**Electric spinning wheel for bulky yarn**

**Who and why**
- Hand spinners who make thick and textured yarn fill small bobbins in minutes. They want a motor-driven wheel that stands on a table, takes a big bobbin and leaves both hands free for the fibre.

**What it must do**
- Twist fibre and wind it on in one go, in either direction, with stepless speed up to at least 900 turns a minute when running free.
- Pass yarn with lumps 15 mm thick.
- Hold at least 4 litres of yarn, up to 1 kg.
- Let the spinner set the wind-on pull, from barely felt to at least 0.5 N in the hand with a full bobbin.
- Let the bobbin be changed without tools.

**Size and mass**
- At most 480 mm long, 320 wide and 430 high, with room for everything that moves but without the supply lead.
- At most 4.5 kg.

**Supply**
- Bought 12 V, 5 A mains adapter, plug 5.5 x 2.5 mm, centre positive. No mains voltage in the product.

**Use and abuse**
- Indoors, among wool lint.
- Snagged yarn pulls with 10 N.
- A hand leans with 100 N anywhere on the stopped spinning parts: no lasting damage.
- Jammed and left switched on, it must not overheat.

**Business**
- 300 a year.
- Shop price about €650, so parts and labour should stay under €250.
- Made by a small woodworking shop that also does light metalwork. Two people build it, and special tooling for the whole product may cost €1,500.

# The design

**What pulls the yarn in**

Twist and winding must happen together, so a flyer turns round a bobbin and a difference in their speeds winds the yarn on. I can drive either one. If I drive the bobbin, the yarn has to drag the flyer through the air. I expect about 0.14 N m of air drag near 1,000 rpm, which is 0.14 / 0.116 = 1.2 N at the arms' radius, and that is never "barely felt". So the motor drives the flyer, and a light brake holds back the bobbin.

**Fitting four litres into the space**

The bobbin has flanges of 200 mm, 203 apart, on a 32 mm core. Filled to 10 mm below the rim it holds π/4 x (18² - 3.2²) x 20.3 = 5.0 litres. Flanges of 150 would need about 320 mm between them for 4 litres, and the machine would grow past 480. Flanges of 240 would push the sweep past 320 wide. With 200, the arms run at 116 mm radius, 10 mm clear of the rims, and the yarn guides sweep a circle of 286.

**Getting the bobbin out by hand**

Closed bearing housings would trap the flyer between the uprights, and a hinged upright would add a latch and play. I put the flyer's axis in the uprights' top edges, so both bearings lie in open saddles. In normal running, belt pull and weight keep them down. A catch, turned by hand over the front bearing with 0.5 mm to spare, keeps a snag from lifting it out. Two keepers in front and the rear saddle's back hold the flyer lengthwise, with 0.9 and 0.3 mm of float for the variation of plywood. The front bearing gets non-contact seals: they should keep lint out without dragging the outer ring round in its saddle.

To change a bobbin, the spinner turns the catch forward, slips off band and belt, lifts the flyer out, undoes a knurled nut, and slides off the whorl (the flyer's pulley) and the bobbin.

**The flyer**

Fibre enters a 27 mm bore in the orifice tube and leaves by a 20 mm side hole. That bore sets the front bearing, a 6906 of 30 x 47 x 9. The yarn then runs through a fixed eye and a sliding guide. The guide's loop, 18.5 mm inside, is the narrowest place.

The spindle is ground, chromed 5/16 inch shafting, 7.94 mm, bought to size. The 8 mm bores of the 608 bearings slide on it by hand, and only its ends, a circlip groove and a flat need machining. It is bonded 25 mm deep in the orifice tube: π x 7.94 x 25 x 2 MPa x 3.97 = 5 N m, against at most 0.67 N m from a stalled motor.

The arms are 7075 tube, 12 x 2.5. Solid rod would weigh half as much again and load its socket accordingly, for 13 % more stiffness. Each arm is bonded in an 18 mm deep socket in the crossbar and drawn home by an M8 screw.

The fixed eyes must bear a leaning hand. 100 N at the loop's far edge, 30.5 mm from the crossbar, puts 100 x 30.5 / 1.34 = 2,280 MPa on the core of an M3 thread, but 100 x 30.5 / 10.7 = 285 MPa on that of an M6. The eyes are therefore bent from 5.4 mm wire, cold-drawn to a yield point of at least 450 MPa, with M6 ends.

**Drive**

A motor in line with the spindle would have to be uncoupled at each bobbin change. A round belt just slips off, so the motor sits below. Pitch diameters of 30 and 80 give 2.67 : 1, or 3,500 / 2.67 = 1,310 rpm before air drag; I expect about 1,040 with it. At 4 : 1 even the drag-free figure would be 875. The 400 mm belt is about 10 % shorter than its 443 mm path, so it needs no tensioner.

The €250 rules out electronics of our own. A bought speed module brings display, soft stop and a 5 A current limit, and a centre-off rocker reverses the motor. A thermal cut-out on the motor's can opens at 70 °C and stays open until the power is switched off.

**Brake**

A cotton band runs half a turn round a pulley on the bobbin, from a spring to a tension knob. The spring gives 0.6 N/mm, and a post stops it at 13.9 mm of stretch, or 8.3 N. With friction of 0.25 the band's tension changes by a factor of 2.2 over the half turn. In the weaker direction that leaves 8.3 x (1 - 1/2.2) x 45.5 = 206 N mm, about 2 N at the rim. The yarn's three bends should leave some 0.7 N in the hand. An O-ring squeezed in the rear upright is to hold the knob's setting; its grip against up to 8.3 x 2.2 x 3.5 = 64 N mm from the band has to be measured. It enters through a 20 degree lead-in, since a square plywood edge would shave it.

**Making 300 a year**

Birch plywood suits the shop, and at a quarter of aluminium's density it helps to stay under 4.5 kg. Uprights and rails are 15 mm, routed, with 6 mm dowels; deck, bottom and control panel are 6 mm. Routing asks for stock thicknesses and pockets that a cutter can reach from a face. The panel is laser-cut for sharp corners and thinned to 2.2 mm under the bought units' catches, which take 2.5 at most.

Moulds would use up the €1,500 at once. Keepers, catch and motor cover are therefore printed in PETG, each with a flat face to stand on. The hubs are turned from ABS rod and the knob from acetal. Pulleys, whorl and orifice tube are turned from 6061, and the crossbar is milled from flat bar. The bobbin's core is drawn tube with faced ends, which square the hubs. Guides, eyes and spring are formed from stainless wire. The motor plate is laser-cut aluminium. Bearings, belt, motor, switches, socket, feet and screws are bought.

**Assembly**

1. Screw panel and keepers on the front upright. Glue the deck's cleats to the rails, then rails, bottom and uprights together on their dowels, and fit the feet.
2. Snap in the controls, fit the motor on its plate, then wiring and cover. Try both directions.
3. Build the flyer: crossbar pressed on the orifice tube, spindle bonded, circlip, front bearing, eyes, arms, stop rings, guides, caps.
4. Glue the hubs to the core; add flanges, brake pulley and bearings.
5. Press the rear bearing on the whorl, slide bobbin and whorl on the spindle, and fit the nut. Lay in the deck, and fit tension knob, screw eye and band post to the rear upright, where the bobbin would later be in the way. Hang the belt on the flyer's tail, lower the flyer into its saddles, screw on the catch just tight enough that it turns stiffly, stretch the belt onto its pulleys, and hook in the brake's spring and band.

**Check against the brief**

- Space: met. 435 long, or 28 + 424 = 452 with the catch turned forward, 286 wide and 389 high, with the guides sweeping, within 480 x 320 x 430.
- Mass: met, 3.8 kg of 4.5.
- Yarn room: met, 5.0 litres against 4. With 1 kg of yarn, the bobbin's 15 N puts at most 15 x 333 / 4 / 43.1 = 29 MPa on the spindle, little for hardened steel even at a notch, so the weight is met too.
- 15 mm lumps: met, 18.5 at the narrowest.
- Speed of 900 rpm: to be tested; I expect 1,040 in both directions.
- Wind-on pull: to be tested. The spring eases off to 0.1 N, and at its stop I expect 0.7 N in the hand in the weaker direction.
- Bobbin change without tools: met but for the nut. Whether fingers can turn it against its nylon locking patch, and how many changes the patch lasts, must be found out before release.
- Supply: met. The motor's 36 W is 3 A, and the module limits at 5 A. The socket takes the 5.5 x 2.5 plug, centre positive, and mains voltage ends at the adapter.
- Snag of 10 N: to be tested. An upward pull at the orifice lifts the front bearing with 10.5 N. Flyer and empty bobbin weigh about 1.2 kg, and that bearing carries half, some 6 N, so without the catch the spinning flyer could jump out. The catch takes the other 4.5 N. Its foot tips about an edge 2.8 mm from the screw and 33 mm from the bearing's top, which pulls the screw with 4.5 x 33 / 2.8 = 53 N, little for 13 mm of thread in birch plywood. Left open it holds nothing, so it must be closed before each start; the model still needs a spring or interlock that sees to this. Whether it stays closed in long running, and the guides' grip on their arms, are to be tested.
- Leaning hand: missed at the guides. 100 N on a guide's loop, 20 mm out from its coil, puts 100 x 20 / 0.331 = 6,040 MPa on its 1.5 mm wire and bends it for good. That is the price of light wire. Before release, the guides must be made stout enough for 100 N, which adds mass and air drag. They then need clamps tightened by hand, since a coil of such thick wire could not be pinched open to slide along the arm. With its clamp, such a guide may weigh 40 g and pull outward with 60 N at 1,040 rpm, so its weight, and the shaking when the two don't stand level, have to be worked out first. The model still has the light wire guides and lacks these clamps. The rest is to be tested. With 100 N at an arm's end, the arm sees about 180 MPa at its ring groove. The rear bearing's 88 N bends the slim spindle by about 15 mm and puts 500 MPa on its circlip groove. That leaves out the groove's notch effect, which has to be worked out for the hardened shafting, and the arm may come down on the yarn.
- Jam: to be tested, with current limit and cut-out.
- Lint: to be tested over time.
- Cost and tooling: not costed. Before release, parts and labour have to be summed against €250, tooling against €1,500, and two people's hours against 300 a year. Stock shafting and tube, the bought module, and printed and turned plastics serve them.

Some trade-offs remain. The current limit holds the motor to an estimated 0.16 N m of its 0.25. A hard brake takes power: 0.206 N m at 1,040 rpm is 22 W, so speed will drop. In the stronger direction it takes 0.45 N m, beyond the limited motor's 0.16 x 2.67 = 0.43, so the knob must be eased there. With a very light brake, a full bobbin can run on after the flyer stops. The bobbin's end play is 0.8 mm as drawn, but lengths at their limits can bring it to about 1.15. The flyer runs smoothest with both guides level. Nothing yet stops the user from reversing at speed, so the direction must be chosen at a standstill until a lockout is added.

design.py (build123d, millimetres) builds the pieces and their assembly, and ends with product, the parts list, where each made piece names the folder of its shop programs. Its other words: bodies: what moves as one, the first standing still; joins: how the copies of a body hold; joints: a tree, each at 0 in the pose drawn; holds_by: the pair that keeps a setting, or hand, or load; stops: copies that meet at the end of a range; couples: gears, screws, belts and cables; springs: their two ends; cables: drawn only; order: each copy with the way it comes from, and how far; show: about six seconds of the product at work; in_place: wound, tied or threaded where it sits; yearly: how many are made in a year; spec: the ratings, loads, sizes and flows of such a product. Part 1 of 2:

FILE: design.py
"""Electric spinning wheel: a plywood frame, a belt-driven flyer and a braked jumbo bobbin."""
import math

from build123d import *


# Frame. y runs back from the front upright's face, heights are over the table.
PLY, BOARD = 15, 6  # birch plywood: uprights and rails; deck, bottom and control panel
FOOT_H, FOOT_X, FOOT_SEAT = 10, 113, 2.8
WIDTH, TOP_W, SHOULDER_Z, AXIS_Z = 250, 76, 88, 246  # the flyer's axis lies in the uprights' top edge
TOP_R, SHOULDER_R, EASE = 8, 5, 1
ARCH_W, ARCH_Z, ARCH_R = 128, 70, 20
REAR_Y = 338  # inner face of the rear upright
RAIL_X, RAIL_H, RAIL_L = 81, 70, REAR_Y - PLY  # RAIL_X: inner face
DECK_Z, FINGER_D, FINGER_AT = 78, 25, (53, RAIL_L / 2 - 20)
FIT, PLAY = 0.2, 0.5  # play at round seats, and round boards that lie between others
CLEAT, CLEAT_L = 10, 300  # the deck lies on two cleats
GROOVE_UP, GROOVE_W, GROOVE_DEEP = 4.5, BOARD + PLAY, 6  # holds the bottom
DOWEL_D, DOWEL_L, DOWEL_FACE, DOWEL_EDGE = 6, 30, 10, 22  # with the holes' depths in upright and rail
DOWELS = [(side * (RAIL_X + PLY / 2), z) for side in (1, -1) for z in (33, 65)]
PILOT_D, PILOT_DEEP, CLEAR_D = 2, 11.5, 3.2  # for 2.9 screws
FOOT_PILOT_D, FOOT_PILOT_DEEP = 2.5, 18

# Controls
PANEL_Z, ROCKER_X = 41, 53.5
PANEL_W, PANEL_H = 2 * (RAIL_X - PLAY), DECK_Z - BOARD - PLAY - FOOT_H
PANEL_SCREWS = [(side * 73, PANEL_Z + up) for side in (1, -1) for up in (13, -13)]
MODULE_CUT, MODULE_DEEP, ROCKER_CUT, ROCKER_DEEP = (76, 39), 24, (13, 19.4), 12.5  # the units' cut-outs
MODULE_CATCH, ROCKER_CATCH, LIP_T, CATCH_ROOM = 20, 6, 2.2, 6  # the units' catches take a panel of 2.5 at most
CATCHES = [(x, PANEL_Z + side * cut[1] / 2, wide) for side in (1, -1)
           for x, cut, wide in ((0, MODULE_CUT, MODULE_CATCH), (ROCKER_X, ROCKER_CUT, ROCKER_CATCH), (-ROCKER_X, ROCKER_CUT, ROCKER_CATCH))]
BEZEL_T, DIAL_X = 2, 24
MODULE_TERMINALS = [-18, -6, 6, 18]  # motor +, motor -, supply -, supply +
POWER_TABS = [(0, 0), (0, 7)]
DIRECTION_TABS = [(x, y) for y in (0, 7, -7) for x in (-3.3, 3.3)]

# Bearings: bore, outside, width
B6906, B6900, B608 = (30, 47, 9), (10, 22, 6), (8, 22, 7)
BEARING_Y = 6  # front face of the 6906
RELIEF_D = 53  # in front of the saddle, for the keepers' noses
KEEPER_T, KEEPER_X, KEEPER_H, NOSE_H, KEEPER_SCREW = 8, 21.5, 22.5, 11, (41, -16)
NOSE_LEAD = 2.5, 5  # depth and height of the slope that leads the bearing in behind the noses
CATCH_AT, CATCH_D, CATCH_T, CATCH_LIFT = (30.5, 8.5), 12, 5, B6906[1] / 2 + PLAY  # the bearing catch turns on its screw, beside the 6906
CATCH_SEAT, CATCH_CLEAR_D, CATCH_HEAD_D, CATCH_PILOT_DEEP = 6, 3.8, 7.2, 14.5  # for a 3.5 screw
REAR_SEAT_Y, REAR_RELIEF_D = REAR_Y + 3, 16  # front face of the rear 6900
FRONT_FLOAT, REAR_FLOAT = 0.9, 0.3  # the flyer's end float takes up the plywood's thickness and the frame's length
REAR_POCKET = REAR_SEAT_Y - REAR_Y + B6900[2] + REAR_FLOAT
SADDLE_AT, FRONT_SADDLE_D, REAR_SADDLE_D = (0, AXIS_Z + FIT), B6906[1] + 2 * FIT, B6900[1] + 2 * FIT  # the bearings lie on the saddles' floors

# Flyer
BREAK = 0.5  # chamfer on turned edges
TUBE_Y, BAR_Y, BAR_T = -7, 60, 12
NOSE_D, SEAT_D, TUBE_D, ORIFICE_D, ORIFICE_DEEP = 29.8, B6906[0] + 0.01, 33, 27, 49
TUBE_L, EXIT_D, EXIT_Y = BAR_Y + BAR_T - TUBE_Y, 20, 30
BAR_HUB_D, BAR_TIP_D, BAR_BORE, SPIGOT_D = 36, 20, 22, 22.06  # pressed together
ARM_R, ARM_D, ARM_WALL, ARM_L = 116, 12, 2.5, 247  # drawn tube
ARM_BORE, ARM_ROOT_D, ARM_DEEP = 12, 11.95, 18  # the root is bonded in a bored socket, whose wall takes the bending
ARM_FLOOR, ARM_CLEAR_D, ARM_THREAD, ARM_TAP = 4, 8.5, 8, 19  # an M8 screw, tightened to 5 N m, draws the arm onto its socket's floor
ARM_Y, BAR_TIP_T = BAR_Y + ARM_FLOOR, ARM_FLOOR + ARM_DEEP
STOP_Y, STOP_D, STOP_W = 104, 11, 2.5  # groove for the 11 x 2 ring that stops a guide at the front flange
SPINDLE_D = 7.94  # ground 5/16 inch shafting, on which the 608 bearings' 8 mm bores slide by hand
SPINDLE_BORE, SPINDLE_DEEP, VENT_D = 7.97, 26, 4  # the spindle is pushed home by hand and bonded in a reamed blind bore
SPINDLE_Y = BAR_Y + BAR_T - SPINDLE_DEEP
JOURNAL_D, JOURNAL_L = B6900[0] + 0.01, B6900[2] + 1.5  # the whorl carries the rear bearing
NUT_Y, STUD_D, STUD_L, STUD_UNDERCUT_D, STUD_UNDERCUT_W = REAR_SEAT_Y + JOURNAL_L, 5, 12, 3.8, 2  # M5 end for the knurled nut
SPINDLE_L = NUT_Y - 1 + STUD_L - SPINDLE_Y
WHORL_BORE, TAIL_D, FLAT, FLAT_FROM = 6, 5.97, 2.55, 3  # the whorl's seat, and its flat from the axis and from the shoulder
CONE_ANGLE = 60  # the spindle's shoulder is a cone, which leads the bobbin's bearings on and seats the whorl
CONE_L = (SPINDLE_D - TAIL_D) / 2 / math.tan(math.radians(CONE_ANGLE / 2))
CLIP_D, CLIP_W, CLIP_T = 7.6, 0.9, 0.8  # groove for a DIN 471 circlip

# Yarn guides of bent wire. Radii run to the wire's middle; a loop's turns stand apart, so that the yarn is laid in from the side.
EYE_R, EYE_X, EYE_TAP = 104, 11.1, 8  # M6 holes for the fixed eyes
EYE_WIRE, EYE_THREAD, EYE_LEG, EYE_LOOP_R, EYE_PITCH = 5.4, 6.5, 15.5, 12.2, 8.7  # bears a hand's 100 N
GUIDE_Y, GUIDE_TURN = 245, -30  # on the arm, with the loop standing outward
GUIDE_WIRE, LOOP_LEG, LOOP_R, LOOP_PITCH, LOOP_TURN = 1.5, 20, 10, 4.5, 420
COIL_R, COIL_PITCH, COIL_TURN, COIL_FREE = (ARM_D + GUIDE_WIRE) / 2, 1.6, 960, 20  # wound COIL_FREE degrees tighter than it sits
COIL_L = COIL_PITCH * COIL_TURN / 360
GRIP_LEG, GRIP_R = 18, 4  # finger ring

# Bobbin
FLANGE_D, FLANGE_T, FRONT_FLANGE_Y, REAR_FLANGE_Y = 200, 4, 113, 316  # the flanges' inner faces
COLLAR_D, COLLAR_T, HUB_D, HUB_L, BOSS_D, BOSS_END = 60, 6, 42, 8, 29, 13
HUB_BORE, HUB_SEAT_D = 16, B608[1] - 0.09  # circlip and whorl also shut the bearings in
END_PLAY = 0.4  # at each end; it takes up 0.05 of each turned length
CORE_D, CORE_WALL, CORE_L = 32, 3, REAR_FLANGE_Y - FRONT_FLANGE_Y - 2 * COLLAR_T
PLUG_D, PLUG_L, FUNNEL = CORE_D - 2 * CORE_WALL - FIT, 13, 3  # a hub's spigot, glued in the core, and its lead-in for the spindle
HUB_SCREW_R, HUB_PILOT_D, HUB_CLEAR_D = 26, 1.7, 2.4  # for 2.2 screws
HUB_SCREWS = [(HUB_SCREW_R * math.sin(math.radians(a)), HUB_SCREW_R * math.cos(math.radians(a))) for a in (0, 120, 240)]
CLIP_Y = FRONT_FLANGE_Y - BOSS_END - END_PLAY
WHORL_Y = REAR_FLANGE_Y + HUB_L + END_PLAY  # the spindle's shoulder

# Drive
MOTOR_Z, PLATE_D, PLATE_T, RECESS_D = 113, 103, 5, 104.5
MOTOR_D, MOTOR_L, MOTOR_BOSS_D, MOTOR_SCREW_X = 42, 66, 17.5, 14.5  # 775 frame
SHAFT_D, SHAFT_L, SHAFT_FLAT = 5, 22, 2
MOTOR_HOLE_D, WIRE_HOLE_D, WIRE_Z = 46, 12, 45
PLATE_SCREWS = [(x, y) for x in (30, -30) for y in (30, -30)]  # M4, from behind the upright
AIR_D, AIR_HOLES = 6, [(x, y) for x in (7.5, -7.5) for y in (12.5, -12.5)]  # over the motor's air inlets
CUT_OUT, CUT_OUT_AT = (7.5, 3.6, 20), -36  # thermal cut-out under the motor's can
BELT_D, BELT_Y, WHORL_PITCH_D, PULLEY_PITCH_D = 3, REAR_Y - 4.5, 80, 30  # 2.67 : 1; the flyer reaches 1040 rpm against the air
RIM_W, RIM_OVER, BELT_GROOVE_R = 6, 4, 2  # RIM_OVER: rim over pitch diameter
WHORL_HUB_D, WHORL_L, WHORL_FLAT, MOUTH_D, MOUTH_L = 12, NUT_Y - WHORL_Y, FLAT + 0.05, 6.4, 6
PULLEY_HUB_D, PULLEY_L, PULLEY_BORE, SET_SCREW_Z = 16, 15, SHAFT_D + 0.03, 10.5
COVER_D, COVER_H, COVER_WALL, DUCT_W, SOCKET_HOLE_D = 56, 69, 2.1, 30, 12.3
COVER_SCREW_R, COVER_BOSS_D, COVER_PILOT_D, COVER_PILOT_DEEP = 32, 9, 2.4, 12
COVER_SCREWS = [(COVER_SCREW_R * math.sin(math.radians(a)), COVER_SCREW_R * math.cos(math.radians(a))) for a in (0, 120, 240)]

# Brake
BRAKE_D, BRAKE_T, BRAKE_WEB, BRAKE_RECESS_D, BRAKE_GROOVE_D, BRAKE_GROOVE_W = 95, 9, 3.5, 80, 90, 2
BAND_D, BAND_Y = 1, REAR_Y - 11
BAND_R = (BRAKE_GROOVE_D + BAND_D) / 2
ANCHOR_Z, EYE_PILOT_D = 156, 1.6  # screw eye for the spring
POST_Z, POST_HOLE_D, POST_D, POST_DEEP, POST_OUT, LEAD_D = 212, 8, 7.9, 11, 15, 2
ANCHOR_AT, POST_AT = (-BAND_R, ANCHOR_Z), (-BAND_R, POST_Z)
SPRING_D, SPRING_WIRE, SPRING_COILS, SPRING_FREE, SPRING_L = 7, 0.8, 25, 30, 32  # 0.6 N a mm, 8 N at the stop
RING_D, RING_WIRE = 6, 1
KNOB_X, KNOB_Z, KNOB_D, KNOB_H, KNOB_HOLE_D, STEM_D, STEM_L = 50, 180, 26, 14, 10, 9.5, 30
DRUM_D, DRUM_W, DRUM_AT, LINE_HOLE_D = 6, 4, REAR_Y + PLY - BAND_Y, 1.5
O_RING_D, O_RING_W, O_RING_AT = 7, 2.7, PLY / 2  # groove for a 6.5 x 2 O-ring, squeezed 22 %
KNOB_MOUTH_D, KNOB_MOUTH_ANGLE, KNOB_MOUTH_R = 12, 20, 0.5  # the O-ring's lead-in to ISO 3601-2, under the knob's head
E_CLIP_D, E_CLIP_W, E_CLIP_AT = 7, 1, PLY + 1.3  # groove for a DIN 6799 clip

UP, DOWN = (Align.CENTER, Align.CENTER, Align.MIN), (Align.CENTER, Align.CENTER, Align.MAX)
CUT = Mode.SUBTRACT


def rounds(d, z0, z1, at=((0, 0),), mode=Mode.ADD):
    """A cylinder from z0 to z1 at each of the places."""
    with Locations(*[(x, y, z0) for x, y in at]):
        Cylinder(d / 2, z1 - z0, align=UP, mode=mode)


def drill(d, depth, at, along):
    """A hole that enters at a point, in any direction."""
    with Locations(Plane(at, z_dir=along)):
        Cylinder(d / 2, depth, align=UP, mode=CUT)


def turned(*corners):
    """Revolves a half section about z. A corner is (diameter, z), or (diameter, z, chamfer)."""
    points = [Vector(d / 2, 0, z) for d, z, *_ in corners]
    outline = []
    for k, (point, corner) in enumerate(zip(points, corners)):
        ways = [(points[n % len(points)] - point).normalized() for n in (k - 1, k + 1)]
        outline += [point + way * corner[2] for way in ways] if len(corner) == 3 else [point]
    revolve(Face(Wire.make_polygon(outline)), Axis.Z)


def belt_groove(pitch_d, z):
    floor = (pitch_d - BELT_D) / 2
    with BuildSketch(Plane.XZ) as groove:
        with Locations((floor + 2 * BELT_GROOVE_R, z)):
            SlotOverall(4 * BELT_GROOVE_R, 2 * BELT_GROOVE_R)
    revolve(groove.sketch, Axis.Z, mode=CUT)


# Frame: boards lie flat, with y upward in the product and z toward its front.
def upright_outline(arch=False):
    with BuildSketch() as outline:
        half = [(WIDTH / 2, FOOT_H), (WIDTH / 2, SHOULDER_Z), (TOP_W / 2, AXIS_Z)]
        Polygon(*half, *[(-x, y) for x, y in reversed(half)], align=None)
        fillet(outline.vertices().group_by(Axis.Y)[1], SHOULDER_R)
        fillet(outline.vertices().group_by(Axis.Y)[-1], TOP_R)
        if arch:
            RectangleRounded(ARCH_W, 2 * ARCH_Z, ARCH_R, mode=CUT)
    return outline.sketch


FOOT_HOLES = [((x, FOOT_H, PLY / 2), (0, 1, 0)) for x in (FOOT_X, -FOOT_X)]


def upright_blank(arch):
    with BuildPart() as blank:
        extrude(upright_outline(arch), PLY)
        chamfer(blank.edges().group_by(Axis.Z)[0] + blank.edges().group_by(Axis.Z)[-1], EASE)
        for at, along in FOOT_HOLES:
            drill(FOOT_PILOT_D, FOOT_PILOT_DEEP, at, along)
    return blank.part


KEEPER_SCREWS = [(side * KEEPER_SCREW[0], AXIS_Z + KEEPER_SCREW[1]) for side in (1, -1)]


def make_front_upright():
    with BuildPart() as upright:
        add(upright_blank(arch=True))
        rounds(FRONT_SADDLE_D, 0, PLY, [SADDLE_AT], CUT)  # saddle for the 6906 bearing
        rounds(RELIEF_D, PLY - BEARING_Y, PLY, [(0, AXIS_Z)], CUT)
        rounds(PILOT_D, PLY - PILOT_DEEP, PLY, KEEPER_SCREWS, CUT)
        drill(FOOT_PILOT_D, CATCH_PILOT_DEEP, (CATCH_AT[0], AXIS_Z, PLY - CATCH_AT[1]), (0, -1, 0))
        rounds(PILOT_D, 0, PILOT_DEEP, PANEL_SCREWS, CUT)
        rounds(DOWEL_D, 0, DOWEL_FACE, DOWELS, CUT)
    return upright.part


def make_rear_upright():
    with BuildPart() as upright:
        add(upright_blank(arch=False))
        rounds(REAR_SADDLE_D, PLY - REAR_POCKET, PLY, [SADDLE_AT], CUT)  # saddle for the 6900 bearing
        with Locations((*SADDLE_AT, PLY - REAR_POCKET)):  # its back is a cone, which leads the bearing in
            CounterSinkHole(REAR_RELIEF_D / 2, B6900[1] / 2, counter_sink_angle=90)
        rounds(RECESS_D, PLY - PLATE_T, PLY, [(0, MOTOR_Z)], CUT)  # the motor plate lies flush
        rounds(MOTOR_HOLE_D, 0, PLY, [(0, MOTOR_Z)], CUT)
        rounds(MOTOR_CLEAR_D, 0, PLY, [(x, MOTOR_Z + y) for x, y in PLATE_SCREWS], CUT)
        rounds(CLEAR_D, 0, PLY, [(x, MOTOR_Z + y) for x, y in COVER_SCREWS], CUT)
        rounds(WIRE_HOLE_D, 0, PLY, [(0, WIRE_Z)], CUT)
        with Locations(Location((KNOB_X, KNOB_Z, 0), (180, 0, 0))):  # the knob and its O-ring enter from behind
            CounterSinkHole(KNOB_HOLE_D / 2, KNOB_MOUTH_D / 2, counter_sink_angle=2 * KNOB_MOUTH_ANGLE)
        fillet(upright.faces(Select.LAST).filter_by(GeomType.CONE).edges().filter_by(GeomType.CIRCLE), KNOB_MOUTH_R)
        rounds(EYE_PILOT_D, PLY - PILOT_DEEP, PLY, [ANCHOR_AT], CUT)
        rounds(POST_HOLE_D, PLY - POST_DEEP, PLY, [POST_AT], CUT)
        rounds(DOWEL_D, PLY - DOWEL_FACE, PLY, DOWELS, CUT)
    return upright.part


RAIL_HOLES = [((end * RAIL_L / 2, z - FOOT_H, PLY / 2), (-end, 0, 0)) for end in (1, -1) for _, z in DOWELS[:2]]


def make_rail():
    with BuildPart() as rail:
        Box(RAIL_L, RAIL_H, PLY, align=(Align.CENTER, Align.MIN, Align.MIN))
        with Locations((0, GROOVE_UP + GROOVE_W / 2, PLY)):
            Box(RAIL_L, GROOVE_W, GROOVE_DEEP, align=DOWN, mode=CUT)
        for at, along in RAIL_HOLES:
            drill(DOWEL_D, DOWEL_EDGE, at, along)
    return rail.part


def make_cleat():
    with BuildPart() as cleat:
        Box(CLEAT, CLEAT_L, CLEAT)
    return cleat.part


def make_deck():
    with BuildPart() as deck:
        Box(2 * (RAIL_X - PLAY), RAIL_L - 2 * PLAY, BOARD, align=UP)
        rounds(FINGER_D, 0, BOARD, [FINGER_AT], CUT)
    return deck.part


def make_bottom():
    with BuildPart() as bottom:
        Box(2 * (RAIL_X + GROOVE_DEEP - PLAY), RAIL_L - BOARD - 2 * PLAY, BOARD, align=UP)
    return bottom.part


def make_control_panel():
    with BuildPart() as panel:
        with BuildSketch():
            with Locations((0, FOOT_H + PANEL_H / 2)):
                Rectangle(PANEL_W, PANEL_H)
            with Locations((0, PANEL_Z)):
                Rectangle(*MODULE_CUT, mode=CUT)
                with Locations((ROCKER_X, 0), (-ROCKER_X, 0)):
                    Rectangle(*ROCKER_CUT, mode=CUT)
        extrude(amount=BOARD)
        with BuildSketch():  # thinned from behind under each catch
            for x, y, wide in CATCHES:
                with Locations((x, y)):
                    SlotCenterToCenter(wide, CATCH_ROOM)
        extrude(amount=BOARD - LIP_T, mode=CUT)
        rounds(CLEAR_D, 0, BOARD, PANEL_SCREWS, CUT)
    return panel.part


def make_right_keeper():
    """Its nose takes the yarn's pull from the bearing's outer ring, and keeps the keeper from turning."""
    corner = Align.MIN, Align.MAX
    outline = Pos(0, -AXIS_Z) * upright_outline()
    with BuildPart() as keeper:
        with BuildSketch() as body:
            with Locations((KEEPER_X, 0)):
                Rectangle(TOP_W, KEEPER_H, align=corner)
            add(outline, mode=Mode.INTERSECT)
            fillet(body.vertices().sort_by(Axis.X)[-1], 1.5)  # the nozzle leaves no sharp tip
        extrude(amount=KEEPER_T)
        chamfer(keeper.edges().group_by(Axis.Z)[-1], BREAK)
        with BuildSketch():
            with Locations((KEEPER_X, 0)):
                Rectangle(TOP_W, NOSE_H, align=corner)
            Circle(RELIEF_D / 2 - FIT, mode=Mode.INTERSECT)
        extrude(amount=FRONT_FLOAT - BEARING_Y)
        chamfer(keeper.edges().group_by(Axis.Z)[0].sort_by(Axis.Y)[-1], *NOSE_LEAD[::-1], reference=keeper.faces().sort_by(Axis.Z)[0])
        rounds(CLEAR_D, 0, KEEPER_T, [KEEPER_SCREW], CUT)
    return keeper.part


def make_left_keeper():
    return mirror(make_right_keeper(), Plane.YZ)


def make_bearing_catch():
    """Keeps the front bearing in its saddle. Turned forward by hand, it lets the flyer out."""
    with BuildPart() as catch:
        rounds(CATCH_D, 0, CATCH_LIFT)
        with BuildSketch(Plane.XY.offset(CATCH_LIFT)):
            with Locations((-CATCH_AT[0] / 2, 0)):
                SlotCenterToCenter(CATCH_AT[0], CATCH_D)
        extrude(amount=CATCH_T)
        rounds(CATCH_CLEAR_D, 0, CATCH_SEAT, mode=CUT)
        rounds(CATCH_HEAD_D, CATCH_SEAT, CATCH_LIFT + CATCH_T, mode=CUT)
    return catch.part


# Flyer: z runs along the spindle, toward the rear.
EXIT_HOLE = (0, TUBE_D / 2, EXIT_Y - TUBE_Y), (0, -1, 0)


def make_orifice_tube():
    shoulder, spigot, floor = BEARING_Y + B6906[2] - TUBE_Y, BAR_Y - TUBE_Y, SPINDLE_Y - TUBE_Y
    seat = shoulder - B6906[2]  # for the 6906 bearing
    with BuildPart() as tube:
        turned((ORIFICE_D, 0, BREAK), (NOSE_D, 0, BREAK), (NOSE_D, seat - 1), (SEAT_D, seat), (SEAT_D, shoulder),
               (TUBE_D, shoulder, BREAK), (TUBE_D, spigot, BREAK), (SPIGOT_D, spigot), (SPIGOT_D, TUBE_L, BREAK),
               (SPINDLE_BORE, TUBE_L), (SPINDLE_BORE, floor), (VENT_D, floor), (VENT_D, ORIFICE_DEEP), (ORIFICE_D, ORIFICE_DEEP))
        drill(EXIT_D, TUBE_D, *EXIT_HOLE)  # the yarn leaves toward either arm
    return tube.part


ARMS = [(0, ARM_R), (0, -ARM_R)]
EYE_HOLES = [((side * EYE_X, -side * EYE_R, BAR_T / 2), (-side, 0, 0)) for side in (1, -1)]

def make_crossbar():
    lean = math.asin((BAR_HUB_D - BAR_TIP_D) / 2 / ARM_R)
    hub, tip = (Vector(math.cos(lean), math.sin(lean)) * d / 2 for d in (BAR_HUB_D, BAR_TIP_D))
    with BuildPart() as bar:
        with BuildSketch():
            Circle(BAR_HUB_D / 2)
            with Locations(*ARMS):
                Circle(BAR_TIP_D / 2)
            Polygon((hub.X, hub.Y), (tip.X, ARM_R + tip.Y), (-tip.X, ARM_R + tip.Y), (-hub.X, hub.Y), align=None)
            mirror(about=Plane.XZ)
        extrude(amount=BAR_T)
        rounds(BAR_TIP_D, BAR_T, BAR_TIP_T, ARMS)  # bosses for the arms' sockets
        rounds(BAR_BORE, 0, BAR_T, mode=CUT)
        rounds(ARM_BORE, ARM_FLOOR, BAR_TIP_T, ARMS, CUT)
        rounds(ARM_CLEAR_D, 0, ARM_FLOOR, ARMS, CUT)
        for at, along in EYE_HOLES:
            drill(6, EYE_TAP, at, along)  # M6
    return bar.part


def make_spindle():
    clip, shoulder, stud = CLIP_Y - SPINDLE_Y, WHORL_Y - SPINDLE_Y, SPINDLE_L - STUD_L
    with BuildPart() as spindle:
        turned((0, 0), (SPINDLE_D, 0, 1), (SPINDLE_D, clip - CLIP_W), (CLIP_D, clip - CLIP_W), (CLIP_D, clip), (SPINDLE_D, clip),
               (SPINDLE_D, shoulder), (TAIL_D, shoulder + CONE_L), (TAIL_D, stud, 0.25), (STUD_UNDERCUT_D, stud),
               (STUD_UNDERCUT_D, stud + STUD_UNDERCUT_W), (STUD_D, stud + STUD_UNDERCUT_W), (STUD_D, SPINDLE_L, BREAK), (0, SPINDLE_L))
        with Locations((0, FLAT, shoulder + FLAT_FROM)):  # drives the whorl
            Box(SPINDLE_D, SPINDLE_D, SPINDLE_L, align=(Align.CENTER, Align.MIN, Align.MIN), mode=CUT)
    return spindle.part


def make_arm():
    stop = STOP_Y - ARM_Y
    with BuildPart() as arm:
        turned((ARM_THREAD, 0), (ARM_ROOT_D, 0, 0.3), (ARM_ROOT_D, ARM_DEEP), (ARM_D, ARM_DEEP + 1),
               (ARM_D, stop - STOP_W / 2), (STOP_D, stop - STOP_W / 2), (STOP_D, stop + STOP_W / 2),
               (ARM_D, stop + STOP_W / 2), (ARM_D, ARM_L), (ARM_D - 2 * ARM_WALL, ARM_L), (ARM_D - 2 * ARM_WALL, ARM_TAP), (ARM_THREAD, ARM_TAP))
    return arm.part


def pigtail(leg, r, pitch):
    """A leg from the origin along y, and an open loop that curls to its left."""
    return [Edge.make_line((0, 0), (0, leg)), Edge.make_helix(pitch, pitch * LOOP_TURN / 360, r, (-r, leg, 0))]

def swept(path, d):
    with BuildPart() as wire:
        with BuildSketch(Plane(path @ 0, z_dir=path % 0)):
            Circle(d / 2)
        sweep(path=path)
    return wire.part


def guide_path():
    with BuildLine() as path:
        Helix(COIL_PITCH, COIL_PITCH, GRIP_R, (COIL_R - GRIP_R, -GRIP_LEG, -COIL_PITCH))
        Line((COIL_R, -GRIP_LEG), (COIL_R, 0))
        Helix(COIL_PITCH, COIL_L, COIL_R)
        add([Rot(0, 0, COIL_TURN) * Pos(COIL_R, 0, COIL_L) * edge for edge in pigtail(LOOP_LEG, LOOP_R, LOOP_PITCH)])
    return path.wire()


def make_guide_eye():
    """The coil grips the arm. Its legs cross, so that pinching ring and loop together opens it, and the yarn's pull tightens it."""
    return swept(guide_path(), GUIDE_WIRE)


def make_fixed_eye():
    with BuildPart() as eye:
        add(swept(Wire(pigtail(EYE_THREAD + EYE_LEG, EYE_LOOP_R, EYE_PITCH)), EYE_WIRE))
        with Locations(Plane.ZX):
            Cylinder(3, EYE_THREAD, align=UP)  # M6
    return eye.part


# Bobbin: a hub's z runs outward from the flange's inner face.
def bobbin_hub(end, *nose):
    tail = -COLLAR_T - PLUG_L
    with BuildPart() as hub:
        turned((HUB_BORE, tail, FUNNEL), (PLUG_D, tail, BREAK), (PLUG_D, -COLLAR_T),
               (COLLAR_D, -COLLAR_T, 1), (COLLAR_D, 0), (HUB_D, 0), (HUB_D, HUB_L, 1), *nose,
               (HUB_SEAT_D, end, BREAK), (HUB_SEAT_D, end - B608[2]), (HUB_BORE, end - B608[2]))  # seat for a 608 bearing
        rounds(HUB_PILOT_D, -COLLAR_T, 0, HUB_SCREWS, CUT)
    return hub.part


def make_front_hub():
    return bobbin_hub(BOSS_END, (BOSS_D, HUB_L), (BOSS_D, BOSS_END, 1))


def make_rear_hub():
    return bobbin_hub(HUB_L)


def make_core():
    """Its faced ends square the hubs, whose collars are held against them while the glue sets."""
    bore = CORE_D - 2 * CORE_WALL
    with BuildPart() as core:
        turned((bore, 0, BREAK), (CORE_D, 0), (CORE_D, CORE_L), (bore, CORE_L, BREAK))  # the chamfers clear the spigots' roots
    return core.part


def make_flange():
    with BuildPart() as flange:
        rounds(FLANGE_D, 0, FLANGE_T)
        rounds(HUB_D + FIT, 0, FLANGE_T, mode=CUT)
        rounds(HUB_CLEAR_D, 0, FLANGE_T, HUB_SCREWS, CUT)
    return flange.part


BAND_AT = BAND_Y - REAR_FLANGE_Y - FLANGE_T


def make_brake_pulley():
    near, far = BAND_AT - BRAKE_GROOVE_W / 2, BAND_AT + BRAKE_GROOVE_W / 2
    with BuildPart() as pulley:
        turned((HUB_D + FIT, 0), (BRAKE_D, 0), (BRAKE_D, near), (BRAKE_GROOVE_D, near), (BRAKE_GROOVE_D, far), (BRAKE_D, far),
               (BRAKE_D, BRAKE_T, 0.3), (BRAKE_RECESS_D, BRAKE_T, BREAK), (BRAKE_RECESS_D, BRAKE_WEB), (HUB_D + FIT, BRAKE_WEB))
        rounds(HUB_CLEAR_D, 0, BRAKE_WEB, HUB_SCREWS, CUT)
    return pulley.part


# Drive and brake
def whorl_bore():
    with BuildSketch() as bore:
        Circle(WHORL_BORE / 2)
        with Locations((0, WHORL_FLAT)):
            Rectangle(WHORL_HUB_D, WHORL_HUB_D, align=(Align.CENTER, Align.MIN), mode=CUT)
    return bore.sketch


def make_whorl():
    """Keyed by the spindle's flat and clamped against its shoulder. It comes off with the rear bearing on it, which marks its way round."""
    middle, rim, seat, bore = BELT_Y - WHORL_Y, WHORL_PITCH_D + RIM_OVER, WHORL_L - JOURNAL_L, whorl_bore()
    near, far = middle - RIM_W / 2, middle + RIM_W / 2
    with BuildPart() as whorl:
        turned((0, 0), (WHORL_HUB_D, 0, BREAK), (WHORL_HUB_D, near), (rim, near, BREAK), (rim, far, BREAK),
               (WHORL_HUB_D, far), (WHORL_HUB_D, seat), (JOURNAL_D, seat), (JOURNAL_D, WHORL_L, BREAK), (0, WHORL_L))  # seat for a 6900 bearing
        with Locations(-Plane.XY):  # seat on the spindle's cone
            CounterSinkHole(MOUTH_D / 2, SPINDLE_D / 2, MOUTH_L, CONE_ANGLE)
        belt_groove(WHORL_PITCH_D, middle)
        extrude(bore, WHORL_L, mode=CUT)
    return whorl.part


SET_SCREW_HOLE = (0, PULLEY_HUB_D / 2, SET_SCREW_Z), (0, -1, 0)


def make_motor_pulley():
    rim = PULLEY_PITCH_D + RIM_OVER
    with BuildPart() as pulley:
        turned((PULLEY_BORE, 0), (rim, 0, BREAK), (rim, RIM_W, BREAK), (PULLEY_HUB_D, RIM_W),
               (PULLEY_HUB_D, PULLEY_L, BREAK), (PULLEY_BORE, PULLEY_L))
        belt_groove(PULLEY_PITCH_D, RIM_W / 2)
        drill(4, PULLEY_HUB_D / 2, *SET_SCREW_HOLE)  # M4
    return pulley.part


MOTOR_SCREWS, MOTOR_CLEAR_D, MOTOR_SINK_D = [(MOTOR_SCREW_X, 0), (-MOTOR_SCREW_X, 0)], 4.5, 9


def make_motor_plate():
    with BuildPart() as plate:
        rounds(PLATE_D, 0, PLATE_T)
        rounds(MOTOR_BOSS_D + FIT, 0, PLATE_T, mode=CUT)  # face of a 775 motor
        with Locations(*[(x, y, PLATE_T) for x, y in MOTOR_SCREWS]):
            CounterSinkHole(MOTOR_CLEAR_D / 2, MOTOR_SINK_D / 2, counter_sink_angle=90)
        rounds(AIR_D, 0, PLATE_T, AIR_HOLES, CUT)
        rounds(4, 0, PLATE_T, PLATE_SCREWS, CUT)  # M4
        rounds(CLEAR_D, 0, PLATE_T, COVER_SCREWS, CUT)
    return plate.part


def cover_outline(wall=0):
    drop = MOTOR_Z - WIRE_Z
    with BuildSketch() as outline:
        Circle(COVER_D / 2 - wall)
        with Locations((0, -drop / 2)):
            SlotCenterToCenter(drop, DUCT_W - 2 * wall, 90)
        if not wall:
            with Locations(*COVER_SCREWS):
                Circle(COVER_BOSS_D / 2)
        fillet(outline.vertices().filter_by(lambda v: abs(Vector(v).length - COVER_D / 2 + wall) < 0.01 and abs(v.Y) > 1), 3 + wall)
    return outline.sketch


def make_motor_cover():
    """Printed on its closed end. The duct leads the wires up from the base and carries the DC socket."""
    outside, inside = cover_outline(), cover_outline(COVER_WALL)
    with BuildPart() as cover:
        extrude(outside, COVER_H)
        chamfer(cover.edges().group_by(Axis.Z)[-1], BREAK)
        extrude(inside, COVER_H - COVER_WALL, mode=CUT)
        with Locations((0, 0, COVER_H)), GridLocations(7, 0, 5, 1):  # vents
            Box(3, 28, COVER_WALL, align=DOWN, mode=CUT)
        rounds(SOCKET_HOLE_D, COVER_H - COVER_WALL, COVER_H, [(0, WIRE_Z - MOTOR_Z)], CUT)
        rounds(COVER_PILOT_D, 0, COVER_PILOT_DEEP, COVER_SCREWS, CUT)
    return cover.part


KNOB_GROOVES = [(O_RING_D, O_RING_W, O_RING_AT), (E_CLIP_D, E_CLIP_W, E_CLIP_AT), (DRUM_D, DRUM_W, DRUM_AT)]
LINE_HOLE = (0, DRUM_D / 2, DRUM_AT), (0, -1, 0)


def make_tension_knob():
    """The knurled head lies under z = 0. An O-ring, which clings to the upright and rubs in the stem's groove, holds the setting."""
    grooves = [corner for d, w, z in KNOB_GROOVES for corner in ((STEM_D, z - w / 2), (d, z - w / 2), (d, z + w / 2), (STEM_D, z + w / 2))]
    with BuildPart() as knob:
        turned((0, -KNOB_H), (KNOB_D, -KNOB_H, 2), (KNOB_D, 0, 1), (STEM_D, 0), *grooves, (STEM_D, STEM_L, BREAK), (0, STEM_L))
        drill(LINE_HOLE_D, STEM_D, *LINE_HOLE)
    return knob.part


LEAD_HOLE = (0, POST_D / 2, REAR_Y - BAND_Y), (0, -1, 0)


def make_band_post():
    """Leads the band, and stops its ring before the spring reaches 1.5 times its length."""
    with BuildPart() as post:
        turned((0, -POST_DEEP), (POST_D, -POST_DEEP), (POST_D, POST_OUT, BREAK), (0, POST_OUT))
        drill(LEAD_D, POST_D, *LEAD_HOLE)
    return post.part


def make_brake_spring():
    with BuildPart() as spring:
        rounds(SPRING_D, 0, SPRING_L)
        rounds(SPRING_D - 2 * SPRING_WIRE, 0, SPRING_L, mode=CUT)
    return spring.part


# Bought parts
def make_ring(bore, outside, width):
    with BuildPart() as ring:
        turned((bore, 0, 0.3), (outside, 0, 0.3), (outside, width, 0.3), (bore, width, 0.3))
    return ring.part


def make_torus(middle_d, wire):
    with BuildPart() as torus:
        Torus(middle_d / 2, wire / 2)
    return torus.part


def make_pan_screw(d, length):
    with BuildPart() as screw:
        turned((0, -length), (0.2 * d, -length), (d, 0.8 * d - length), (d, 0), (1.9 * d, 0), (1.9 * d, 0.8 * d), (0, 0.8 * d))
        fillet(screw.edges().sort_by(Axis.Z)[-1], 0.5 * d)
        with Locations((0, 0, 0.8 * d)), PolarLocations(0, 2, angular_range=180):
            Box(d, 0.22 * d, 0.45 * d, align=DOWN, mode=CUT)
    return screw.part


def make_motor_screw():
    with BuildPart() as screw:
        turned((0, -10), (4, -10, 0.4), (4, -2.48), (8.96, 0), (0, 0))
        with BuildSketch():
            RegularPolygon(1.25, 6, major_radius=False)
        extrude(amount=-1.8, mode=CUT)
    return screw.part


def make_set_screw():
    with BuildPart() as screw:
        turned((0, -6), (4, -6, 0.45), (4, 0), (0, 0))
        with BuildSketch():
            RegularPolygon(1, 6, major_radius=False)
        extrude(amount=-2.3, mode=CUT)
    return screw.part


def make_button_screw(d, length, head, key):
    with BuildPart() as screw:
        turned((0, -length), (d, -length, 0.08 * d), (d, 0), (head, 0), (head, 0.55 * d), (0, 0.55 * d))
        fillet(screw.edges().sort_by(Axis.Z)[-1], 0.45 * d)
        with BuildSketch(Plane.XY.offset(0.55 * d)):
            RegularPolygon(key / 2, 6, major_radius=False)
        extrude(amount=-0.33 * d, mode=CUT)
    return screw.part


def make_knurled_nut():
    with BuildPart() as nut:
        turned((STUD_D, 0), (10, 0), (10, 7.5), (20, 7.5, 0.4), (20, 11.5, 0.4), (STUD_D, 11.5))
        with Locations((0, 0, 9.5)), PolarLocations(10, 40):
            Box(0.7, 0.7, 4, rotation=(0, 0, 45), mode=CUT)
    return nut.part


WASHER_T = 0.8


def make_washer():
    with BuildPart() as washer:
        turned((4.3, 0), (9, 0), (9, WASHER_T), (4.3, WASHER_T))
    return washer.part


def make_screw_eye(d, wire, thread, point, centre):
    """The thread runs down from z = 0; the eye, 6 inside, stands in the xz plane."""
    bend = 3 + wire / 2
    with BuildPart() as eye:
        turned((0, -thread), (max(d - 1.3 * point, 0.3), -thread), (d, point - thread), (d, 0), (0, 0))
        rounds(wire - 0.1, 0, centre - bend)
        with Locations(Location((0, 0, centre), (90, 0, 0))):
            Torus(bend, wire / 2)
    return eye.part


def make_circlip():
    with BuildPart() as clip:
        with BuildSketch():
            with Locations((0, 0.3)):
                Circle(5)
            Rectangle(6.6, 6.5, align=(Align.CENTER, Align.MAX))
            Circle(CLIP_D / 2, mode=CUT)
            Rectangle(1.8, 7, align=(Align.CENTER, Align.MAX), mode=CUT)
        extrude(amount=CLIP_T)
        rounds(1.2, 0, CLIP_T, [(2.1, -5.3), (-2.1, -5.3)], CUT)
    return clip.part


def make_e_clip():
    with BuildPart() as clip:
        with BuildSketch():
            Circle(7)
            Circle(E_CLIP_D / 2, mode=CUT)
            Rectangle(7, 5.84, align=(Align.MIN, Align.CENTER), mode=CUT)
        extrude(amount=0.9)
    return clip.part


def make_dowel():
    with BuildPart() as dowel:
        turned((0, -DOWEL_L / 2), (DOWEL_D, -DOWEL_L / 2, 1), (DOWEL_D, DOWEL_L / 2, 1), (0, DOWEL_L / 2))
    return dowel.part


def make_foot():
    with BuildPart() as foot:
        turned((4.3, 0), (20, 0), (17, -FOOT_H, 0.8), (9, -FOOT_H), (9, -FOOT_SEAT), (4.3, -FOOT_SEAT))
    return foot.part


def make_arm_cap():
    with BuildPart() as cap:
        turned((0, -10), (ARM_D - 2 * ARM_WALL - 0.1, -10, 1), (ARM_D - 2 * ARM_WALL - 0.1, 0), (15, 0), (15, 3, 1), (0, 3))
    return cap.part


def make_motor():
    with BuildPart() as motor:
        turned((SHAFT_D + 0.04, -6), (SHAFT_D + 0.04, 4.5), (MOTOR_BOSS_D, 4.5), (MOTOR_BOSS_D, 0), (MOTOR_D, 0, 1),
               (MOTOR_D, -MOTOR_L, 1), (15, -MOTOR_L), (15, -MOTOR_L - 4), (0, -MOTOR_L - 4), (0, -6))
        rounds(4, -6, 0, MOTOR_SCREWS, CUT)
        with Locations(*[(x, y, -MOTOR_L) for x, y in MOTOR_SCREWS]):  # terminals
            Box(0.5, 4.8, 7, align=DOWN)
    return motor.part


def make_motor_shaft():
    with BuildPart() as shaft:
        rounds(SHAFT_D, -5.9, SHAFT_L)
        with Locations((0, SHAFT_FLAT, SHAFT_L)):
            Box(SHAFT_D, SHAFT_D, 12, align=(Align.CENTER, Align.MIN, Align.MAX), mode=CUT)
    return shaft.part


def make_cut_out():
    with BuildPart() as cut_out:
        Box(*CUT_OUT)
        rounds(1.5, -CUT_OUT[2] / 2 - 3, -CUT_OUT[2] / 2, [(2, 0), (-2, 0)])  # leads
    return cut_out.part


def make_cable_tie():
    """Drawn tight round the motor's can and the cut-out under it."""
    r, corner = MOTOR_D / 2, Vector(CUT_OUT[0] / 2, -MOTOR_D / 2 - CUT_OUT[1])
    leaves = corner.normalized().rotate(Axis.Z, math.degrees(math.acos(r / corner.length))) * r
    with BuildPart() as tie:
        with BuildSketch():
            with BuildLine():
                Polyline(leaves, corner, (-corner.X, corner.Y), (-leaves.X, leaves.Y))
                ThreePointArc((-leaves.X, leaves.Y), (0, r), leaves)
            bundle = make_face()
            offset(amount=1)
            add(bundle, mode=CUT)
        extrude(amount=1.25, both=True)
        with Locations((0, corner.Y - 1.8)):
            Box(5, 3.6, 4.7)
    return tie.part


def make_belt():
    apart, small, large = AXIS_Z - MOTOR_Z, PULLEY_PITCH_D / 2, WHORL_PITCH_D / 2
    lean = math.asin((large - small) / apart)
    low, high = (small * math.cos(lean), -small * math.sin(lean)), (large * math.cos(lean), apart - large * math.sin(lean))
    with BuildPart() as belt:
        with BuildLine() as middle:
            run = Line(low, high)
            ThreePointArc(high, (0, apart + large), (-high[0], high[1]))
            Line((-high[0], high[1]), (-low[0], low[1]))
            ThreePointArc((-low[0], low[1]), (0, -small), low)
        with BuildSketch(Plane(run @ 0, z_dir=run % 0)):
            Circle(BELT_D / 2)
        sweep(path=middle.wire())
    return belt.part


def snap_body(cut, deep, wide):
    """The part of a panel unit behind its rim, with a catch above and below."""
    with BuildPart() as body:
        Box(cut[0] - 0.3, cut[1] - 0.3, deep, align=DOWN)
        with BuildSketch(Plane.YZ):
            end = cut[1] / 2 - 0.15
            Polygon((end, -LIP_T), (end, -10), (end + 0.6, -LIP_T - 0.4), (end + 0.6, -LIP_T), align=None)
        extrude(amount=wide / 2, both=True)
        mirror(about=Plane.XZ)
    return body.part


WINDOW = 71, 34


def make_module_case():
    with BuildPart() as case:
        with BuildSketch():
            RectangleRounded(79, 43, 1.5)
        extrude(amount=BEZEL_T)
        chamfer(case.edges().group_by(Axis.Z)[-1], 0.8)
        add(snap_body(MODULE_CUT, MODULE_DEEP, MODULE_CATCH))
        Box(*WINDOW, BEZEL_T, align=UP, mode=CUT)
    return case.part


def make_module_window():
    with BuildPart() as window:
        Box(*WINDOW, 1, align=UP)
        rounds(6.1, 0, 1, [(DIAL_X, 0)], CUT)
    return window.part


def make_module_digits():
    with BuildPart() as digits:
        with BuildSketch(Plane.XY.offset(1)):
            for x, bars in ((-23, (-7, 0, 7)), (-10, (-7, 7)), (3, (-7, 7))):
                with Locations(*[(x, y) for y in bars]):
                    SlotOverall(5.6, 2)
                with Locations((x, 0)), GridLocations(7.2, 7, 2, 2):
                    SlotOverall(5.6, 2, 90)
            with Locations((-3.7, -7)):
                Circle(0.9)
        extrude(amount=0.2)
    return digits.part


def make_module_lamp():
    with BuildPart() as lamp:
        with Locations((DIAL_X, 13.5, 1)):
            Box(4.5, 2.5, 0.3, align=UP)
    return lamp.part


def make_module_terminals():
    with BuildPart() as terminals:
        with Locations(*[(x, 0, -MODULE_DEEP) for x in MODULE_TERMINALS]):
            Box(5, 6, 5, align=DOWN)
    return terminals.part

def make_speed_knob():
    with BuildPart() as knob:
        turned((0, 0), (6, 0), (6, 2), (15, 2), (15, 9), (13.4, 9), (13.4, 9.8), (0, 9.8))
        with Locations((0, 0, 5.5)), PolarLocations(7.7, 24):
            Cylinder(0.6, 6, mode=CUT)
    return knob.part


def make_knob_rim():
    with BuildPart() as rim:
        turned((13.4, 9), (15, 9), (15, 9.1), (13.4, 9.8))
    return rim.part


def make_rocker_housing(tabs, tab_w):
    with BuildPart() as housing:
        with BuildSketch():
            RectangleRounded(15, 21, 1)
        extrude(amount=BEZEL_T)
        chamfer(housing.edges().group_by(Axis.Z)[-1], 0.5)
        add(snap_body(ROCKER_CUT, ROCKER_DEEP, ROCKER_CATCH))
        with Locations((0, 0, BEZEL_T)):
            Box(11.3, 16.9, 7, align=DOWN, mode=CUT)
        drill(1.3, 12.2, (-6.1, 0, 1), (1, 0, 0))  # the rocker's pivots
        with Locations(*[(x, y, -ROCKER_DEEP) for x, y in tabs]):
            Box(tab_w, 0.8, 7.5, align=DOWN)
    return housing.part


def make_rocker():
    with BuildPart() as rocker:
        with BuildSketch(Plane.YZ):
            Circle(8.3)
            Polygon((0, 1.5), (-8.3, 3), (-8.3, -2), (8.3, -2), (8.3, 3), align=None, mode=Mode.INTERSECT)
        extrude(amount=5.5, both=True)
        Cylinder(0.6, 12.1, rotation=(0, 90, 0))
    return rocker.part


def make_socket():
    with BuildPart() as socket:
        turned((0, -14), (12, -14), (12, 0), (13.8, 0), (13.8, 2, 0.5), (6.3, 2), (6.3, -8), (2.45, -8), (2.45, 1), (0, 1))
        with Locations((0, 0, -14), (0, -4, -14)):  # tags of centre pin and sleeve
            Box(2.2, 0.4, 4.5, align=DOWN)
    return socket.part


def make_socket_nut():
    with BuildPart() as nut:
        with BuildSketch():
            RegularPolygon(7, 6, major_radius=False)
            Circle(6, mode=CUT)
        extrude(amount=-4.3)
    return nut.part


def make_plug():
    with BuildPart() as plug:
        turned((0, 2), (2.45, 2), (2.45, -7.5), (5.5, -7.5), (5.5, 2), (10, 2), (10, 20), (6, 28), (0, 28))
    return plug.part


ADAPTER, ADAPTER_AT = (100, 46, 30), (-85, -125)  # lies on the table


def make_adapter():
    with BuildPart() as adapter:
        Box(*ADAPTER, align=UP)
        fillet(adapter.edges(), 4)
    return adapter.part


YARN_D, YARN_Y, YARN_L = 50, 190, 108


def make_yarn():
    with BuildPart() as yarn:
        turned((CORE_D, 0), (YARN_D - 6, 0), (YARN_D, 20), (YARN_D, YARN_L - 25), (YARN_D - 6, YARN_L), (CORE_D, YARN_L))
    return yarn.part


# Places
def forward(x, y, z):
    """Local z points to the front, local y upward."""
    return Location((x, y, z), (90, 0, 0))


def backward(x, y, z):
    """Local z points to the rear, local y downward."""
    return Location((x, y, z), (-90, 0, 0))


def entering(at, along):
    """A screw's place in a hole that is drilled at a point."""
    return Plane(at, x_dir=Vector(along).cross(Vector(0, 0, 1)), z_dir=-Vector(along)).location


DOWEL_OUT = DOWEL_L / 2 - DOWEL_FACE + 0.5  # from the joint to the dowel's middle
MIDDLE_Y, BACK_Y = PLY + RAIL_L / 2, REAR_Y + PLY
SIDES = [Pos(0, MIDDLE_Y) * Rot(0, 0, turn) for turn in (0, 180)]
FEET = [Pos(x, y + PLY / 2, FOOT_H) for y in (0, REAR_Y) for x in (FOOT_X, -FOOT_X)]
MODULE = forward(0, PLY, PANEL_Z)
POWER, DIRECTION = MODULE * Pos(ROCKER_X, 0), MODULE * Pos(-ROCKER_X, 0)
ROCKED = Location((0, 0, 1), (-10, 0, 0))
MOTOR = forward(0, REAR_Y + PLATE_T, MOTOR_Z)

PULLEY = forward(0, BELT_Y + RIM_W / 2, MOTOR_Z)
COVER = backward(0, BACK_Y, MOTOR_Z) * Rot(0, 0, 180)
SOCKET = COVER * Pos(0, WIRE_Z - MOTOR_Z, COVER_H)
KNOB = forward(KNOB_X, BACK_Y, KNOB_Z)
CROSSBAR = backward(0, BAR_Y, AXIS_Z)
ARM_PLACES = [CROSSBAR * Rot(0, 0, turn) * Pos(0, -ARM_R, ARM_FLOOR) for turn in (0, 180)]
GUIDES = [arm * Pos(0, 0, GUIDE_Y - ARM_Y) * Rot(0, 0, GUIDE_TURN) for arm in ARM_PLACES]
EYES = [CROSSBAR * Rot(0, 0, turn) * Pos(EYE_X - EYE_THREAD, -EYE_R, BAR_T / 2) * Rot(180, 0, -90) for turn in (0, 180)]
CUT_OUT_PLACE = MOTOR * Pos(0, -(MOTOR_D + CUT_OUT[1]) / 2, CUT_OUT_AT)
FRONT_END, REAR_END = forward(0, FRONT_FLANGE_Y, AXIS_Z), backward(0, REAR_FLANGE_Y, AXIS_Z)
BEARINGS = [FRONT_END * Pos(0, 0, BOSS_END - B608[2]), REAR_END * Pos(0, 0, HUB_L - B608[2])]
SPRING_Z = ANCHOR_Z + 3 - SPRING_WIRE / 2  # hooked through the eye and the ring
RING_Z = SPRING_Z + SPRING_L + (RING_D - RING_WIRE - SPRING_WIRE) / 2

if __name__ == "__main__":
    rail, cleat, dowel, foot, flange = make_rail(), make_cleat(), make_dowel(), make_foot(), make_flange()
    arm, cap, guide, eye, rocker = make_arm(), make_arm_cap(), make_guide_eye(), make_fixed_eye(), make_rocker()
    arm_screw, plate_screw = make_button_screw(ARM_THREAD, 20, 14, 5), make_button_screw(4, 16, 7.6, 2.5)
    motor_screw, washer, stop_ring = make_motor_screw(), make_washer(), make_torus(STOP_D + 2, 2)
    inner, outer = make_ring(8, 12.5, 7), make_ring(12.6, 22, 7)
    foot_screw, keeper_screw, panel_screw = make_pan_screw(3.5, 19), make_pan_screw(2.9, 19), make_pan_screw(2.9, 16)
    short_screw, long_screw, cover_screw = make_pan_screw(2.2, 9.5), make_pan_screw(2.2, 13), make_pan_screw(2.9, 25)
    assembly = Compound(children=[
        forward(0, PLY, 0) * make_front_upright(),  # Front upright
        forward(0, BACK_Y, 0) * make_rear_upright(),  # Rear upright
        *[side * Plane((RAIL_X + PLY, 0, FOOT_H), x_dir=(0, -1, 0), z_dir=(-1, 0, 0)).location * rail for side in SIDES],  # Rail
        *[side * Pos(RAIL_X - CLEAT / 2, 0, DECK_Z - BOARD - CLEAT / 2) * cleat for side in SIDES],  # Cleat
        *[backward(x, y, z) * dowel for y in (PLY + DOWEL_OUT, REAR_Y - DOWEL_OUT) for x, z in DOWELS],  # Dowel
        Pos(0, MIDDLE_Y + BOARD / 2, FOOT_H + GROOVE_UP) * make_bottom(),  # Bottom
        Pos(0, MIDDLE_Y, DECK_Z - BOARD) * make_deck(),  # Deck
        *[place * foot for place in FEET],  # Foot
        *[place * Location((0, 0, -FOOT_SEAT), (180, 0, 0)) * foot_screw for place in FEET],  # Foot screw
        forward(0, 0, AXIS_Z) * make_right_keeper(),  # Right keeper
        forward(0, 0, AXIS_Z) * make_left_keeper(),  # Left keeper
        *[forward(x, -KEEPER_T, z) * keeper_screw for x, z in KEEPER_SCREWS],  # Keeper screw
        Pos(*CATCH_AT, AXIS_Z) * make_bearing_catch(),  # Bearing catch
        Pos(*CATCH_AT, AXIS_Z + CATCH_SEAT) * foot_screw,  # Catch screw
        forward(0, PLY + BOARD, 0) * make_control_panel(),  # Control panel
        *[backward(x, PLY + BOARD, z) * panel_screw for x, z in PANEL_SCREWS],  # Panel screw
        MODULE * make_module_case(),  # Speed module
        MODULE * make_module_window(),  # Display window
        MODULE * make_module_digits(),  # LED digits
        MODULE * make_module_lamp(),  # Run LED
        MODULE * make_module_terminals(),  # Module terminals
        MODULE * Pos(DIAL_X, 0) * make_speed_knob(),  # Speed knob
        MODULE * Pos(DIAL_X, 0) * make_knob_rim(),  # Knob rim
        POWER * make_rocker_housing(POWER_TABS, 4.8),  # Power switch
        POWER * ROCKED * rocker,  # Power rocker
        DIRECTION * make_rocker_housing(DIRECTION_TABS, 3.7),  # Direction switch
        DIRECTION * ROCKED * rocker,  # Direction rocker
        MOTOR * make_motor_plate(),  # Motor plate
        MOTOR * make_motor(),  # Motor
        MOTOR * make_motor_shaft(),  # Motor shaft
        *[MOTOR * Pos(x, y, PLATE_T) * motor_screw for x, y in MOTOR_SCREWS],  # Motor screw
        *[backward(x, BACK_Y, MOTOR_Z + z) * washer for x, z in PLATE_SCREWS],  # Plate washer
        *[backward(x, BACK_Y + WASHER_T, MOTOR_Z + z) * plate_screw for x, z in PLATE_SCREWS],  # Plate screw
        CUT_OUT_PLACE * make_cut_out(),  # Thermal cut-out
        MOTOR * Pos(0, 0, CUT_OUT_AT) * make_cable_tie(),  # Cable tie
        PULLEY * make_motor_pulley(),  # Motor pulley
        PULLEY * entering(*SET_SCREW_HOLE) * make_set_screw(),  # Set screw
        forward(0, BELT_Y, MOTOR_Z) * make_belt(),  # Belt
        COVER * make_motor_cover(),  # Motor cover
        *[MOTOR * Pos(x, y, PLATE_T) * cover_screw for x, y in COVER_SCREWS],  # Cover screw
        SOCKET * make_socket(),  # DC socket
        SOCKET * Pos(0, 0, -COVER_WALL) * make_socket_nut(),  # Socket nut
        SOCKET * make_plug(),  # DC plug
        Pos(*ADAPTER_AT) * make_adapter(),  # Mains adapter
        backward(0, TUBE_Y, AXIS_Z) * make_orifice_tube(),  # Orifice tube
        backward(0, BEARING_Y, AXIS_Z) * make_ring(B6906[0], 35, B6906[2]),  # Front bearing inner ring
        backward(0, BEARING_Y + 0.5, AXIS_Z) * make_ring(35.1, 42.5, B6906[2] - 1),  # Front bearing seal
        backward(0, BEARING_Y, AXIS_Z) * make_ring(42.5, B6906[1], B6906[2]),  # Front bearing outer ring
        CROSSBAR * make_crossbar(),  # Crossbar
        backward(0, SPINDLE_Y, AXIS_Z) * make_spindle(),  # Spindle
        backward(0, CLIP_Y - CLIP_T, AXIS_Z) * make_circlip(),  # Circlip
        *[place * arm for place in ARM_PLACES],  # Arm
        *[place * Pos(0, 0, ARM_L) * cap for place in ARM_PLACES],  # Arm cap
        *[CROSSBAR * Location((x, y, 0), (180, 0, 0)) * arm_screw for x, y in ARMS[::-1]],  # Arm screw
        *[place * Pos(0, 0, STOP_Y - ARM_Y) * stop_ring for place in ARM_PLACES],  # Stop ring
        *[place * guide for place in GUIDES],  # Guide eye
        *[place * eye for place in EYES],  # Fixed eye
        backward(0, WHORL_Y, AXIS_Z) * make_whorl(),  # Whorl
        backward(0, REAR_SEAT_Y, AXIS_Z) * make_ring(B6900[0], 13.8, B6900[2]),  # Rear bearing inner ring
        backward(0, REAR_SEAT_Y, AXIS_Z) * make_ring(13.9, B6900[1], B6900[2]),  # Rear bearing outer ring
        backward(0, NUT_Y, AXIS_Z) * make_knurled_nut(),  # Spindle nut
        *[place * inner for place in BEARINGS],  # Bearing inner ring
        *[place * outer for place in BEARINGS],  # Bearing outer ring
        FRONT_END * make_front_hub(),  # Front hub
        REAR_END * make_rear_hub(),  # Rear hub
        *[end * flange for end in (FRONT_END, REAR_END)],  # Flange
        backward(0, FRONT_FLANGE_Y + COLLAR_T, AXIS_Z) * make_core(),  # Core
